Our control panels feed control transformers, solenoids and small motors, whose starting surges open ordinary fuses. We need a single-use, 3 A time-delay midget cartridge fuse for supplementary protection, to go into holders already in the field.

1. Volume: 2,000,000 a year. Factory cost: no more than 0.80 US dollars each.
2. Fit: clips and panel holders for midget fuses (10x38, UL 248-14). The two metal ends are 10.3 ±0.1 mm across and at most 10.5 mm long, and the fuse is 38.1 ±0.79 mm overall. Nothing between the ends may stand out beyond them.
3. It goes in either way round, and must work in any mounting position.
4. Rating: 3 A, 250 V AC, 60 Hz.
5. Overload, in an open fuse block at 25 °C: carry 3.3 A without ever opening, and open within one hour at 4.05 A.
6. Surges, starting cold, without opening: 9 A for 6 s, 36 A for 0.1 s and 75 A for 0.01 s.
7. Short circuit: interrupt 100 A at 250 V and 10 kA at 125 V. The ends stay on, and nothing hot is thrown out.
8. Once open, it stays open. It must not reset or close again as it cools or is turned over.
9. Some holders are closed and stand in cabinets at 40 °C. There the fuse must carry 2.4 A continuously.
10. Holders sit side by side, so each fuse may give off at most 1.1 W at 3 A.
11. Fuses are pulled out by their ends. Each end must bear 150 N along the axis.

**Design reasoning**

**Two faults that want opposite elements**

The fuse must open at 4.05 A, yet let 36 A pass for 0.1 s. That surge carries 36² × 0.1 = 130 A²s.

The cheapest layout is one wire from end to end. By the usual fusing rule, a copper wire that melts at about 4 A is 0.14 mm thick. It melts after roughly 20 A²s, so the first transformer would open it. A thicker wire survives, but then ignores the overload.

I therefore put two elements in series. A slow one stores heat and releases a soldered joint on overload. A fast one has narrow necks that melt on a short circuit.

**One tube, two chambers**

The short-circuit arc needs sand round it to take its heat. The overload joint needs free space to part in. Sand through the whole tube would block that movement, so a ceramic barrier divides the bore. Below it are 11.7 mm of quartz sand round the necks. Above it, the release mechanism works in air.

The tube is paper-phenolic laminate, 9.4 mm outside with a 7 mm bore. Ceramic stands more heat, but the end caps couldn't be crimped into it. Laminate is sawn from stock lengths, which suits the cost aim.

**A heater that stores its own delay**

The loss limit of 1.1 W at 3 A allows 0.12 ohm in all. The heater is a coil of 0.6 mm manganin wire. About 56.5 mm of it carries current, so 0.43 µΩm × 56.5 mm / 0.283 mm² gives 0.086 ohm. Strips and joints bring the fuse to about 0.098 ohm, or 0.9 W cold.

The coil sits on a steatite sleeve and is bedded in cement. A brass eyelet runs through the sleeve and holds the release solder. Coil, cement, steatite and eyelet store about 0.4 J/K. At 9 A the coil makes 7 W. Warming that mass from 25 to 138 °C takes 45 J, or 6.5 s without any losses. I expect about 12 s, as heat leaks away and the coil runs ahead of the solder.

The solder is tin-bismuth, which melts at 138 °C. I estimate 90 K/W from the joint to the room. A rise of 113 K then needs 1.26 W, which is about 3.6 A. That lies between the 3.3 A to be carried and the 4.05 A that must open the fuse.

**Letting go in any position**

When the solder melts, something must pull the joint apart against gravity. A tension spring of 0.2 mm wire does it: 0.127 N/mm × 8.3 mm of stretch gives 1.05 N.

The spring could also carry the current, which would save a strip. But 83 mm of that steel wire has about 0.5 ohm and would give off about 4.5 W. So the spring hangs from a bar of vulcanised fibre, and a separate copper strip takes the current.

The solder carries the spring's pull for years at about 100 °C, so its stress must be low. A butt joint on the trigger's 0.46 × 1.4 mm end would see 1.6 MPa. Instead the trigger's tongue stands 2.4 mm deep in solder, in a blind well. Its sides give 8.9 mm² in shear, and the stress falls to 0.12 MPa.

The well also keeps the molten solder. Surface tension round its 1.6 mm bore holds about 2 mN, against a weight of 0.33 mN.

The copper strip is a U of annealed foil, 0.05 × 1.3 mm, with one leg on each side of the spring so that its drag stays on the axis. I estimate 0.2 N to roll up both legs. Travel ends near 7 mm, which leaves the 2.7 mm tongue about 4 mm clear of the eyelet. The foil stays bent, and nothing pushes the trigger back.

**Necks that ignore a motor start**

The short-circuit strip is brass, 0.1 × 0.9 mm, with three necks 0.45 mm wide. I estimate that they melt after 150 A²s at 100 A, which is 15 ms. The 75 A surge brings only 56 A²s. The 36 A surge brings 130 A²s, but over 0.1 s, when much of the heat escapes into the wide parts and the sand. Silver is the classic choice for such strips. It would take about 13 mg a fuse, or 26 kg a year, and brass costs far less.

A sideways offset of 2.2 mm links the coil's tail to the axis. It lets the necks stand on the axis, with sand all round, and gives as the strip expands.

**Ends that stay on**

Each ferrule is nickel-plated brass with a 0.38 mm wall, 9.6 mm long. Its rim is rolled 0.13 mm into the tube, and ten notches go about 0.35 mm deep. The rolled ring alone bears on 3.8 mm², so 150 N presses the laminate with 40 MPa before the notches help.

Dished brass discs close the tube's ends. Their slots leave at most 0.25 mm beside a strip, less than the finest 0.3 mm sand grain.

**Making two million**

- Ferrules are blanked and drawn twice. Their inside corner of 0.82 mm is over two walls, which suits drawing.
- Strips, trigger and end discs are stamped. Slots and eye are at least as wide as the sheet is thick, so the punches last.
- The eyelet is cold-headed. Turning would waste most of a 5.6 mm bar to leave a 2 mm shank.
- The insulator is dry-pressed and fired, so it has no undercuts along its axis.
- The coil is formed in one go on a wire former, and the spring is wound.
- Hanger and label are die-cut.
- Solders, cement and sand are bought.

**Building it from the middle outwards**

1. Slide the coil over the insulator. Push the eyelet through, flare its tip and weld the coil's end to it. Coat the turns with cement and bake.
2. Solder the foil to the trigger at 227 °C, so that this joint outlasts the release solder. Set the trigger in the well and hook on the spring.
3. Braze the short-circuit strip to the coil's tail. Soft solder would melt there in a heavy overload.
4. Draw this unit up the tube by the spring's loop until the barrier meets four dents in the wall. Slide the hanger through the loop.
5. Seal the barrier, fill with sand and fit the lower disc.
6. Solder on the first ferrule with fast induction heat and a cooled skirt, so that the release solder stays solid. Fit the upper disc and ferrule likewise.
7. Crimp both rims, measure the resistance and wrap the label.

**Check against the brief**

1. Cost: not costed. Piece prices and assembly time must be added up against 0.80 dollars before release. Stock tube, stamped brass, the headed eyelet and a short-circuit strip without silver serve it.
2. Fit: met at nominal sizes, 10.3 across, 38.1 overall and ends 9.6 mm long. The labelled body is about 9.6 mm across.
3. Any position: to be tested.
4. Rating: to be tested.
5. Overload: to be tested. I estimate about 3.5 minutes at 4.05 A. Wire tolerance, room and clips spread the opening point from 112 to 133%, so both margins are thin. The 90 K/W must be measured on trial fuses, and the coil's length then set to centre that spread between 110 and 135%.
6. Surges: to be tested. Estimates are 12 s at 9 A, at least 0.2 s at 36 A and 28 ms at 75 A.
7. Short circuit: to be tested. There is no vent, so the crimps must hold the pressure. That pressure has still to be worked out.
8. Stays open: to be tested, with a gap of about 4 mm expected.
9. Closed holder at 40 °C: to be tested. It should open from about 105%, so it carries 2.4 A but not 3.3 A there.
10. Loss: met by calculation. With the coil 5% high, 0.102 ohm × 3² gives 0.92 W cold. Warm strips bring it to 0.95 W at most, against 1.1 W.
11. Pull: to be tested.

Three weak spots remain. The release solder creeps under constant load, and its life is unproven. At 3.3 A it stands at about 121 °C, so creep must be measured there under 1.05 N; if it parts, the tongue needs more area. The tube may reach about 133 °C in a slow overload, so a laminate grade rated for that heat must be chosen. And laminate is less forgiving than vulcanised fibre when pressed, so dents and crimps must be checked for cracks.

design.py (build123d, millimetres) builds the pieces and their assembly, and ends with product, the parts list, where each made piece names the folder of its shop programs. Its other words: bodies: what moves as one, the first standing still; joins: how the copies of a body hold; joints: a tree, each at 0 in the pose drawn; holds_by: the pair that keeps a setting, or hand, or load; flexible: thin and springy; stops: copies that meet at the end of a range; springs: their two ends; order: each copy with the way it comes from, and how far; show: about six seconds of the product at work; set: formed after fitting; flexes: a piece that bends as the hinge; in_place: wound, tied or threaded where it sits; yearly: how many are made in a year; spec: the ratings, loads, sizes and flows of such a product; tools: tool points with their payload; fills: oil, gas, sand, potting or vacuum in a vessel, not drawn.

FILE: design.py
"""Time-delay midget cartridge fuse, dual element, 3 A, 250 V AC. It stands on its sand-filled end.

Current: ferrule, short-circuit strip, heater coil, eyelet, trigger alloy, trigger, heater strip, ferrule.
Overload: the coil melts the alloy, and the spring draws the trigger straight out of the eyelet's well.
Short circuit: the necks of the lower strip melt in the sand.
Design values, untested: 0.098 ohm; trips from 122%, in 3.5 min at 135%, 38 s at 200% and 12 s at 300%;
rides through 12 times the rating for 0.1 s and 25 times for 0.01 s.
"""
from math import atan, degrees, hypot, sqrt

from build123d import *


# Ferrules: fuse 10x38 (midget, UL 248-14)
LENGTH = 38.1
CAP_D, CAP_L, CAP_T, CAP_R = 10.3, 9.6, 0.38, 1.2
ROLL_L, ROLL_IN, ROLL_R = 1.1, 0.2, 3  # the rim is rolled into the tube
NOTCHES, NOTCH_L, NOTCH_R, NOTCH_TAPER = 10, 1.7, 0.2, 0.25  # pointed crimps: radius at the point, depth a mm
NOTCH_TURNS = 9, 14  # lower and upper ferrule

# Tube and label
TUBE_D = 9.4
TUBE_L, BORE = 36.3, 7
SLIT_W, SLIT_DEEP = 0.9, 1.8  # sawn across one end for the hanger
DENTS, DENT_W, DENT_L, DENT_IN = 4, 1.6, 2, 0.4  # seats of the barrier, under the label
BULGE_L, BULGE_IN = 1.6, 0.2
LABEL_L, LABEL_T, SEAM_TURN = 15.3, 0.05, 228
LABEL_LAP, LABEL_STEP = 24, 0.06  # the outer end rises by one layer, and lies on the inner one for so many degrees

# Heater unit
SEAT_Z = 14.2  # top of the barrier
BARRIER_D, BARRIER_T, BEAD = BORE - 0.2, 1.2, 0.5  # a bead of sealant runs round it
SLEEVE_D, SLEEVE_L, SLEEVE_BORE = 4.2, 4.7, 2.2
EYELET_D, EYELET_WALL, EYELET_FLOOR, EYELET_R = 2, 0.25, 3.6, 0.3
FLANGE_D, FLANGE_T, FLARE_D = 5.6, 0.6, 3
WELL_D, WELL_DEEP, WELL_LEAD = 1.6, 3, 0.3  # holds the trigger alloy, molten too, any way up
WIRE, COIL_R, COIL_PITCH, COIL_TURNS, KNEE_R = 0.6, 2.45, 0.85, 3.5, 0.8  # 0.086 ohm +-5%
TAIL_L, TIP_L, WIRE_SLOT = 3.2, 1, 0.8
JACKET_D = 5.9  # cement round the coil, wiped to size so that it passes the dents

# Strips
TAB_L, FOLD_R = 2, 0.2
LINK_T, LINK_W, TAIL_LAP = 0.1, 0.9, 1.5  # short-circuit strip
JOG_Z, JOG_H = 8.4, 1  # its offset takes up expansion, and puts the necks in the middle of the sand
NECKS, NECK_W, NECK_R, NECK_PITCH = 3, 0.45, 0.9, 2.2  # 150 A2s at 100 A; they open before the trigger from 8 times the rating
FOIL_T, FOIL_W, FOIL_R, LEG_X, PAD_L = 0.05, 1.3, 1.5, 2.2, 1.2  # heater strip, annealed: 0.2 N rolls both legs up

# Trigger, spring, hanger and end discs
TRIGGER_T, TRIGGER_W, TONGUE_L, TRIGGER_R = 0.46, 1.4, 2.7, 0.2  # the tongue shears the alloy with 0.12 MPa
ARMS_W, ARMS_H, EYE_D, EYE_Z, FOOT_PLAY = 3, 0.8, 0.5, 1.6, 0.1
SPRING_D, SPRING_WIRE, SPRING_COILS, SPRING_FREE, HOOK_GAP = 2.4, 0.2, 12, 7, 0.6  # pulls 1.05 N as fitted
TRIP = 7  # lift at which the heater strip balances the spring: a break of 4 mm
HANGER_T, HANGER_H, HANGER_L, SADDLE_W, SADDLE_DEEP = 0.8, 1.2, 9.2, 2, 0.3  # it passes through the spring's loop
DISC_D, DISC_T, DISH_H, SLOT_W = 9, 0.3, 0.4, 0.3  # beside its strip a slot is finer than the sand

# Places that follow from the sizes
TUBE_Z = (LENGTH - TUBE_L) / 2
TUBE_TOP = TUBE_Z + TUBE_L
LABEL_ARCS = 270 + LABEL_LAP / 2, 90 + LABEL_LAP / 2  # it rises over the last quarter turn
WASHER_Z = TUBE_Z - DISC_T
DISH_D = BARRIER_D - 2 * DISH_H
HANGER_Z = TUBE_TOP - SLIT_DEEP
FLANGE_Z = SEAT_Z + SLEEVE_L
TRIGGER_Z = FLANGE_Z + FLANGE_T
FOOT_Z = TRIGGER_Z + ARMS_H + FOIL_T / 2
TAB_Z = WASHER_Z + DISH_H - LINK_T / 2
TAIL_X = hypot(COIL_R, KNEE_R)
COIL_TURN = degrees(atan(KNEE_R / COIL_R))  # brings the tail to +x and the tip to -x
COIL_ARC = 360 * COIL_TURNS - 2 * COIL_TURN
FLAT_X = TAIL_X - WIRE / 2
STRIP_X = FLAT_X - LINK_T / 2
LINK_H = SEAT_Z - TAIL_L + TAIL_LAP - TAB_Z
HEATER_H = LENGTH - WASHER_Z - DISH_H + FOIL_T / 2 - FOOT_Z
HOOK_R = (SPRING_D - SPRING_WIRE) / 2
HOOK_IN = HOOK_R - SPRING_WIRE / 2
SPRING_Z = TRIGGER_Z + EYE_Z + EYE_D / 2 - HOOK_R + sqrt(HOOK_IN ** 2 - (TRIGGER_T / 2) ** 2)
SPRING_TOP = HANGER_Z + HANGER_H - SADDLE_DEEP + HOOK_R - sqrt(HOOK_IN ** 2 - (HANGER_T / 2) ** 2)
SPRING_L = SPRING_TOP - SPRING_Z
WELL = [(0, FLANGE_T - WELL_DEEP), (WELL_D / 2, FLANGE_T - WELL_DEEP),
        (WELL_D / 2, FLANGE_T - WELL_LEAD), (WELL_D / 2 + WELL_LEAD, FLANGE_T)]
WASHER_SLOTS, SPACER_SLOTS = [(0, LINK_W)], [(-LEG_X, FOIL_W), (LEG_X, FOIL_W)]  # x and width of each strip that passes
ENDS = [Location(), Location((0, 0, LENGTH), (180, 0, 0))]
CAP_PLACES = [Rot(Z=turn) * end for turn, end in zip(NOTCH_TURNS, ENDS)]


def cap_form(inset):
    """What a crimped ferrule's outside (inset 0) or inside (one wall) encloses."""
    r = CAP_D / 2 - inset
    with BuildPart() as form:
        with BuildSketch(Plane.XZ) as half:
            Polygon((0, inset), (r, inset), (r, CAP_L - ROLL_L), (r - ROLL_IN, CAP_L), (0, CAP_L), align=None)
            fillet(half.vertices().sort_by_distance((r, CAP_L - ROLL_L))[0], ROLL_R - inset)
            fillet(half.vertices().sort_by_distance((r, inset))[0], CAP_R - inset)
        revolve(axis=Axis.Z)
        with PolarLocations(CAP_D / 2 + NOTCH_R, NOTCHES, start_angle=90):
            with Locations((0, 0, CAP_L - NOTCH_L - (NOTCH_R + inset) / NOTCH_TAPER)):
                Cone(0, NOTCH_TAPER * CAP_L / 2, CAP_L / 2, align=None, mode=Mode.SUBTRACT)
    return form.part


def make_ferrule():
    with BuildPart() as ferrule:
        add(cap_form(0))
        add(cap_form(CAP_T), mode=Mode.SUBTRACT)
    return ferrule.part


def make_tube(dented=True):
    with BuildPart() as tube:
        with BuildSketch():
            Circle(TUBE_D / 2)
            Circle(BORE / 2, mode=Mode.SUBTRACT)
        extrude(amount=TUBE_L)
        with BuildSketch(Plane.XY.offset(TUBE_L)):
            Rectangle(SLIT_W, 2 * TUBE_D)
        extrude(amount=-SLIT_DEEP, mode=Mode.SUBTRACT)
        if dented:
            dent_planes = [Plane.XZ.rotated((0, 0, (k + 0.5) * 360 / DENTS)) for k in range(DENTS)]
            for r, mode in (BORE / 2, Mode.ADD), (TUBE_D / 2, Mode.SUBTRACT):
                with BuildSketch(*dent_planes), Locations((r - DENT_IN, SEAT_Z - TUBE_Z)):
                    Polygon((0, 0), (2 * DENT_IN, 0), (2 * DENT_IN, 2 * DENT_L), align=None)
                extrude(amount=DENT_W / 2, both=True, mode=mode)
            with BuildSketch(Plane.XZ), Locations((BORE / 2, TUBE_L / 2)):
                with GridLocations(0, LENGTH - 2 * CAP_L + BULGE_L / 2, 1, 2):
                    Polygon((-BULGE_IN, 0), (BULGE_IN, -BULGE_L), (BULGE_IN, BULGE_L), align=None)
            revolve(axis=Axis.Z)
            add([Pos(Z=-TUBE_Z) * place * make_ferrule() for place in CAP_PLACES], mode=Mode.SUBTRACT)
    return tube.part


def make_label():
    with BuildPart() as label:
        with BuildLine() as path:
            wrap = CenterArc((0, 0), (TUBE_D + LABEL_T) / 2, 0, LABEL_ARCS[0])
            step = PolarLine(wrap @ 1, LABEL_STEP, direction=wrap % 1)
            JernArc(step @ 1, step % 1, wrap.radius, LABEL_ARCS[1])
        with BuildSketch(Plane.XZ), Locations(wrap @ 0):
            Rectangle(LABEL_T, LABEL_L)
        sweep(path=path.wire())
    return label.part


def wire_slot():
    """The open slot in the barrier that the coil's tail passes."""
    with BuildSketch() as slot, Locations((BORE / 2, 0)):
        SlotCenterToCenter(BORE - 2 * TAIL_X, WIRE_SLOT)
    return slot.sketch


def make_insulator():
    with BuildPart() as insulator:
        with BuildSketch():
            Circle(BARRIER_D / 2)
            add(wire_slot(), mode=Mode.SUBTRACT)
        extrude(amount=-BARRIER_T)
        with BuildSketch():
            Circle(SLEEVE_D / 2)
        extrude(amount=SLEEVE_L)
        with Locations((0, 0, SLEEVE_L)):
            CounterSinkHole(SLEEVE_BORE / 2, EYELET_D / 2 + EYELET_R, counter_sink_angle=90)
    return insulator.part


def make_sealant():
    """Bonds the barrier into the bore, and shuts its rim and the tail's slot against the sand."""
    with BuildPart() as sealant:
        with BuildSketch():
            Circle(BARRIER_D / 2)
            add(wire_slot(), mode=Mode.INTERSECT)
            with Locations((TAIL_X, 0)):
                Circle(WIRE / 2, mode=Mode.SUBTRACT)
        extrude(amount=-BARRIER_T)
        with BuildSketch(Plane.XZ):
            Polygon((BORE / 2, 0), (BARRIER_D / 2, 0), (BARRIER_D / 2, -BARRIER_T),
                    (BORE / 2 - BEAD, -BARRIER_T), (BORE / 2, -BARRIER_T - BEAD), align=None)
        revolve(axis=Axis.Z)
    return sealant.part


def make_eyelet(reach=SLEEVE_L + BARRIER_T + EYELET_WALL, flared=True):
    r, bore = EYELET_D / 2, EYELET_D / 2 - EYELET_WALL
    with BuildPart() as eyelet:
        with BuildSketch(Plane.XZ) as half:
            flare = [(r, EYELET_WALL - reach), (FLARE_D / 2, EYELET_WALL - reach), (FLARE_D / 2, -reach)]
            Polygon(*WELL, (FLANGE_D / 2, FLANGE_T), (FLANGE_D / 2, 0), (r, 0),
                    *(flare if flared else [(r, -reach)]),
                    (bore, -reach), (bore, -EYELET_FLOOR), (0, -EYELET_FLOOR), align=None)
            fillet(half.vertices().sort_by_distance((r, 0))[0], EYELET_R)
            if flared:
                fillet(half.vertices().sort_by_distance((bore, -reach))[0], EYELET_WALL)
        revolve(axis=Axis.Z)
        split(bisect_by=Plane.YZ.offset(FLAT_X), keep=Keep.BOTTOM)  # the coil's tip is welded to this flat
    return eyelet.part


def make_heater_coil():
    with BuildPart() as coil:
        with BuildLine() as path:
            tail = Line((COIL_R, -KNEE_R, -TAIL_L), (COIL_R, -KNEE_R, 0))
            turns = Helix(COIL_PITCH, COIL_PITCH * COIL_ARC / 360, COIL_R, center=(0, 0, KNEE_R))
            top = Vector(COIL_R, KNEE_R, (turns @ 1).Z + KNEE_R).rotate(Axis.Z, COIL_ARC)
            tip = Line(top, top + (0, 0, TIP_L))
            for before, after in (tail, turns), (turns, tip):
                Spline(before @ 1, after @ 0, tangents=[before % 1, after % 0])
        with BuildSketch(Plane(tail @ 0)):
            Circle(WIRE / 2)
        sweep(path=path.wire())
    return coil.part


def make_heater_cement():
    """Beds the turns on sleeve and flange, so that their heat goes to the alloy and not to the tube."""
    with BuildPart() as cement:
        with BuildSketch():
            Circle(JACKET_D / 2)
            Circle(SLEEVE_D / 2, mode=Mode.SUBTRACT)
        extrude(amount=SLEEVE_L)
        add(make_heater_coil(), mode=Mode.SUBTRACT)
    return cement.part


def bent_strip(path, thickness, width, radii):
    """A strip along the (x, z) corners of its middle line, with the inside radius of each bend."""
    start, second = (Vector(x, 0, z) for x, z in path[:2])
    with BuildPart() as strip:
        with BuildLine(Plane.XZ) as line:
            FilletPolyline(path, radius=[r + thickness / 2 for r in radii])
        with BuildSketch(Plane(start, x_dir=(0, 1, 0), z_dir=second - start)):
            Rectangle(width, thickness)
        sweep(path=line.wire())
    return strip.part


def link_path(folded):
    """Middle line of the short-circuit strip, from its tab up to the coil's tail."""
    tab = [(-TAB_L, 0), (0, 0)] if folded else [(0, -TAB_L)]
    return [*tab, (0, JOG_Z), (STRIP_X, JOG_Z + JOG_H), (STRIP_X, LINK_H)]


def make_short_circuit_strip(folded=True):
    path = link_path(folded)
    with BuildPart() as strip:
        add(bent_strip(path, LINK_T, LINK_W, [FOLD_R for corner in path[1:-1]]))
        with BuildSketch(Plane.YZ), Locations((0, JOG_Z / 2)), GridLocations(NECK_W + 2 * NECK_R, NECK_PITCH, 2, NECKS):
            Circle(NECK_R)
        extrude(amount=LINK_T, both=True, mode=Mode.SUBTRACT)
    return strip.part


def heater_path(folded):
    """Middle line of the heater strip: a U with a tab on each leg."""
    tab = [(LEG_X - TAB_L, HEATER_H), (LEG_X, HEATER_H)] if folded else [(LEG_X, HEATER_H + TAB_L)]
    half = [*tab, (LEG_X, 0)]
    return half + [(-x, z) for x, z in reversed(half)]


def make_heater_strip(folded=True):
    """One leg on each side of the spring, so that their drag lies on its axis. Only their lower halves roll up."""
    radii = [FOLD_R, FOIL_R, FOIL_R, FOLD_R] if folded else [FOIL_R, FOIL_R]
    with BuildPart() as strip:
        add(bent_strip(heater_path(folded), FOIL_T, FOIL_W, radii))
        Box(PAD_L, ARMS_W, FOIL_T)  # lies on the trigger's arms, round its head
        with BuildSketch():
            RectangleRounded(TRIGGER_T + FOOT_PLAY, TRIGGER_W + FOOT_PLAY, FOOT_PLAY)
        extrude(amount=FOIL_T, both=True, mode=Mode.SUBTRACT)
    return strip.part


def trigger_outline():
    """Corners (y, z, radius) of tongue, arms and head."""
    side, arm = TRIGGER_W / 2, ARMS_W / 2
    half = [(side, -TONGUE_L, TRIGGER_R), (side, 0, TRIGGER_R), (arm, 0, TRIGGER_R), (arm, ARMS_H, TRIGGER_R),
            (side, ARMS_H, FOOT_PLAY / 2), (side, EYE_Z + side, 2 * TRIGGER_R)]
    return half + [(-y, z, r) for y, z, r in reversed(half)]


def make_trigger():
    """Its arms stand on the eyelet's flange and carry the heater strip. Eye and tongue are in line with the spring."""
    with BuildPart() as trigger:
        with BuildSketch(Plane.YZ) as blank:
            Polygon([(y, z) for y, z, _ in trigger_outline()], align=None)
            for y, z, r in trigger_outline():
                fillet(blank.vertices().sort_by_distance((y, z))[0], r)
            with Locations((0, EYE_Z)):
                Circle(EYE_D / 2, mode=Mode.SUBTRACT)
        extrude(amount=TRIGGER_T / 2, both=True)
    return trigger.part


def make_trigger_alloy():
    with BuildPart() as alloy:  # as melted in the well, round the trigger's tongue
        with BuildSketch(Plane.XY.offset(-WELL_DEEP)):
            Circle(WELL_D / 2)
        extrude(amount=WELL_DEEP - WELL_LEAD)
        add(make_trigger(), mode=Mode.SUBTRACT)
    return alloy.part


def make_spring():
    with BuildPart() as spring:
        with BuildSketch(Plane.XY.offset(2 * HOOK_R)):
            Circle(SPRING_D / 2)
            Circle(SPRING_D / 2 - SPRING_WIRE, mode=Mode.SUBTRACT)
        extrude(amount=SPRING_L - 4 * HOOK_R)
        with Locations(Plane.XZ), Locations((0, SPRING_L / 2)):
            with GridLocations(0, SPRING_L - 4 * HOOK_R, 1, 2):  # the wire crosses over to each hook
                Box(2 * HOOK_R, SPRING_WIRE / 2, SPRING_WIRE / 2)
            with GridLocations(0, SPRING_L - 2 * HOOK_R, 1, 2):
                Torus(HOOK_R, SPRING_WIRE / 2)
        with Locations((-HOOK_R, 0, HOOK_R + HOOK_GAP / 2)):  # the lower hook is open for the trigger
            Box(HOOK_R, HOOK_R, HOOK_GAP, mode=Mode.SUBTRACT)
    return spring.part


def hanger_outline():
    end = HANGER_L / 2
    half = [(end, 0), (end, HANGER_H - SADDLE_DEEP), (end - SADDLE_DEEP, HANGER_H),
            (SADDLE_W / 2, HANGER_H), (SPRING_WIRE, HANGER_H - SADDLE_DEEP)]
    return half + [(-x, y) for x, y in reversed(half)]


def make_hanger():
    with BuildPart() as hanger:
        with BuildSketch(Plane.YZ):
            Polygon(hanger_outline(), align=None)
        extrude(amount=HANGER_T / 2, both=True)
    return hanger.part


def dish_line(z):
    """Half section of a face of an end disc, with its rim at that height."""
    return [(0, z + DISH_H), (DISH_D / 2, z + DISH_H), (DISH_D / 2 + DISH_H, z), (DISC_D / 2, z)]


def end_disc(slots):
    """The dish centres it in the bore; the rim seats in the ferrule's corner and shuts the solder in."""
    with BuildPart() as disc:
        with BuildSketch(Plane.XZ):
            Polygon(*dish_line(0), *reversed(dish_line(DISC_T)), align=None)
        revolve(axis=Axis.Z)
        with BuildSketch():
            for x, width in slots:
                with Locations((x, 0)):
                    SlotCenterToCenter(width, SLOT_W, rotation=90)
        extrude(amount=DISH_H + DISC_T, mode=Mode.SUBTRACT)
    return disc.part


def make_end_washer():
    return end_disc(WASHER_SLOTS)


def make_end_spacer():
    return end_disc(SPACER_SLOTS)


def make_cap_solder():
    with BuildPart() as solder:  # as reflowed: it fills the room between disc and ferrule
        with BuildSketch(Plane.XZ):
            Polygon((0, 0), *dish_line(WASHER_Z), (DISC_D / 2, 0), align=None)
        revolve(axis=Axis.Z)
        add(cap_form(CAP_T), mode=Mode.INTERSECT)
        # one shape has the beds of the tabs at both ends
        add(Pos(Z=TAB_Z) * make_short_circuit_strip(), mode=Mode.SUBTRACT)
        add(ENDS[1] * Pos(Z=FOOT_Z) * make_heater_strip(), mode=Mode.SUBTRACT)
    return solder.part


if __name__ == "__main__":
    ferrule, cap_solder = make_ferrule(), make_cap_solder()
    assembly = Compound(children=[
        Location((0, 0, TUBE_Z)) * make_tube(),  # Tube-1
        *[place * ferrule for place in CAP_PLACES],  # Ferrule
        Location((0, 0, LENGTH / 2), SEAM_TURN - LABEL_LAP) * make_label(),  # Label-1
        Location((0, 0, SEAT_Z)) * make_insulator(),  # Insulator-1
        Location((0, 0, SEAT_Z)) * make_sealant(),  # Sealant-1
        Location((0, 0, FLANGE_Z), 360 * COIL_TURNS) * make_eyelet(),  # Eyelet-1
        Location((0, 0, SEAT_Z), COIL_TURN) * make_heater_coil(),  # Heater coil-1
        Location((0, 0, SEAT_Z), COIL_TURN) * make_heater_cement(),  # Heater cement-1
        Location((0, 0, TAB_Z)) * make_short_circuit_strip(),  # Short-circuit strip-1
        Location((0, 0, TRIGGER_Z)) * make_trigger_alloy(),  # Trigger alloy-1
        Location((0, 0, FOOT_Z)) * make_heater_strip(),  # Heater strip-1
        Location((0, 0, TRIGGER_Z)) * make_trigger(),  # Trigger-1
        Location((0, 0, SPRING_Z)) * make_spring(),  # Spring-1
        Location((0, 0, HANGER_Z)) * make_hanger(),  # Hanger-1
        Location((0, 0, WASHER_Z)) * make_end_washer(),  # End washer-1
        Location((0, 0, LENGTH - WASHER_Z), (180, 0, 0)) * make_end_spacer(),  # End spacer-1
        *[end * cap_solder for end in ENDS],  # Cap solder
    ])

UP, DOWN = [0, 0, 1], [0, 0, -1]
product = {
    "name": "Time-delay midget cartridge fuse",
    "yearly": 2000000,
    "pieces": {
        # it is dented before the element goes in, and only its crimp marks are set
        "Tube": {"folder": "tube", "material": "phenolic laminate", "finish": "#3f5054 plastic", "set": True},
        "Ferrule": {"folder": "ferrule", "material": "brass C260", "finish": "nickel", "set": True},
        "Label": {"folder": "label", "material": "polyester film", "finish": "#a9aa9e plastic"},
        "Insulator": {"folder": "insulator", "material": "ceramic steatite", "finish": "#ece6d6 plastic"},
        "Eyelet": {"folder": "eyelet", "material": "brass C260", "finish": "brass", "set": True},
        "Heater coil": {"folder": "heater_coil", "material": "manganin copper alloy", "finish": "copper"},
        "Short-circuit strip": {"folder": "short_circuit_strip", "material": "brass C260", "finish": "brass", "set": True},
        "Heater strip": {"folder": "heater_strip", "material": "copper ETP", "finish": "copper", "set": True, "flexible": True},
        "Trigger": {"folder": "trigger", "material": "brass C260", "finish": "brass"},
        "Spring": {"folder": "spring", "material": "spring steel", "finish": "steel"},
        "Hanger": {"folder": "hanger", "material": "vulcanised fibre", "finish": "#8a3b2c plastic"},
        "End washer": {"folder": "end_washer", "material": "brass C260", "finish": "brass"},
        "End spacer": {"folder": "end_spacer", "material": "brass C260", "finish": "brass"},
        # cement and solders are sold as paste, preform and slug, and drawn as they have set
        "Heater cement": {"bought": "ceramic heater cement, air-setting", "material": "cement", "finish": "#cfc6ae plastic"},
        "Sealant": {"bought": "ceramic cement, air-setting, one bead", "material": "cement", "finish": "#cfc6ae plastic"},
        "Trigger alloy": {"bought": "solder preform Bi58Sn42, 138 C, flux-cored", "material": "tin-bismuth solder", "finish": "tin", "grams": 0.034},
        "Cap solder": {"bought": "solder slug Sn99Cu1, 227 C", "material": "tin solder", "finish": "tin", "grams": 0.18},
    },
    "bodies": {"cartridge": ["Tube-1"], "trigger": ["Trigger-1"]},
    "joins": [
        ["Ferrule-1", "Tube-1", "crimp"], ["Ferrule-2", "Tube-1", "crimp"], ["Label-1", "Tube-1", "glue"],
        ["Eyelet-1", "Insulator-1", "stake"],
        ["Eyelet-1", "Insulator-1", "glue"],  # heater cement fills the play in the sleeve too; that film isn't drawn
        ["Heater cement-1", "Insulator-1", "glue"], ["Heater cement-1", "Heater coil-1", "glue"], ["Heater cement-1", "Eyelet-1", "glue"],
        ["Sealant-1", "Insulator-1", "glue"], ["Sealant-1", "Heater coil-1", "glue"], ["Sealant-1", "Tube-1", "glue"],
        ["End washer-1", "Cap solder-1", "solder"], ["End spacer-1", "Cap solder-2", "solder"],
        # the path of the current
        ["Ferrule-1", "Cap solder-1", "solder"], ["Cap solder-1", "Short-circuit strip-1", "solder"],
        ["Short-circuit strip-1", "Heater coil-1", "solder"],  # resistance-brazed with silver, as a heavy overload would melt soft solder
        ["Heater coil-1", "Eyelet-1", "weld"],  # resistance weld
        ["Eyelet-1", "Trigger alloy-1", "solder"],
        ["Trigger alloy-1", "Trigger-1", "solder"],  # the join that parts on overload
        ["Trigger-1", "Heater strip-1", "solder"],  # at 227 C: it holds when the trigger alloy melts
        ["Heater strip-1", "Cap solder-2", "solder"], ["Cap solder-2", "Ferrule-2", "solder"],
    ],
    # the alloy holds the trigger until heat melts it; the well guides it out, then the strip's two loops
    # keep it in the middle of the bore; they stay bent, and it never returns
    "joints": [{"name": "trip", "type": "slide", "on": "cartridge", "moves": "trigger", "axis": UP,
                "at": [0, 0, FOOT_Z + HEATER_H / 2], "range": [0, TRIP], "flexes": "Heater strip-1", "holds_by": "load"}],
    "stops": [{"joint": "trip", "at": 0, "between": ["Trigger-1", "Eyelet-1"]}],
    "springs": [{"copy": "Spring-1", "from": ["trigger", [0, 0, SPRING_Z]], "to": ["cartridge", [0, 0, SPRING_TOP]]}],
    "fills": [{"in": "Tube-1", "of": "quartz sand", "litres": 0.00044}],  # grain 0.3 to 0.6, packed under the barrier only
    "order": [
        {"group": "trip link", "steps": [{"put": ["Trigger-1"]}, {"put": ["Heater strip-1"], "from": UP, "travel": 5}]},
        {"group": "element", "steps": [
            {"put": ["Insulator-1"]},
            {"put": ["Heater coil-1"], "from": UP, "travel": 12},
            {"put": ["Eyelet-1"], "from": UP, "travel": 12},  # its shank wet with cement; flared, then welded to the coil's tip
            {"put": ["Heater cement-1"], "in_place": "poured"},  # baked dry before the alloy goes in
            {"put": ["Trigger alloy-1"], "from": UP, "travel": 5},
            {"put": ["@trip link"], "from": UP, "travel": 5},
            {"put": ["Spring-1"], "from": [0, -1, 0], "travel": 6},  # hooked into the eye while still slack
            {"put": ["Short-circuit strip-1"], "from": DOWN, "travel": 5}]},  # last, so that nothing is worked beside its necks
        {"put": ["Tube-1"]},
        {"put": ["@element"], "from": DOWN, "travel": 42},  # a draw hook, passed through the tube, pulls it in by the spring's loop
        {"put": ["Hanger-1"], "from": [0, -1, 0], "travel": 10},  # the slit leads it through the loop, which that hook holds at the mouth
        {"put": ["Sealant-1"], "in_place": "poured"},  # by needle from the sand end
        {"put": ["End washer-1"], "from": DOWN, "travel": 6},  # after the sand
        # each slug goes on inside its ferrule, and is reflowed there, ferrule down and pressed home: 1 s of induction,
        # with the skirt in a cooled collet, keeps the trigger alloy under 50 C
        {"put": ["Cap solder-1"], "from": DOWN, "travel": 5},
        {"put": ["Ferrule-1"], "from": DOWN, "travel": 12},
        {"put": ["End spacer-1"], "from": UP, "travel": 5},
        {"put": ["Cap solder-2"], "from": UP, "travel": 5},
        {"put": ["Ferrule-2"], "from": UP, "travel": 12},
        {"put": ["Label-1"], "in_place": "wound"},
    ],
    "show": [{"move": {"trip": 0}, "seconds": 1.5},  # the overload heats the alloy
             {"move": {"trip": TRIP}, "seconds": 3},
             {"move": {"trip": TRIP}, "seconds": 1.5}],  # the fuse stays open
    "spec": {"size": [CAP_D, CAP_D, LENGTH], "grams": 5.7, "mates": [["Ferrule-1", "fuse 10x38"], ["Ferrule-2", "fuse 10x38"]],
             "loads": [{"on": "Ferrule-2", "newtons": 150, "way": UP, "at": [0, 0, LENGTH]}],  # pull on the crimps
             "swap": {"pull": [0, -1, 0], "grip": "Tube-1", "live": False, "tools": False},
             "hot": {"Heater cement-1": 110},  # with the coil in it, at the rated current
             "volts": 250, "amps": 3, "hz": 60, "ka": 0.1, "watts_lost": 0.95},  # 10 kA at 125 V
}
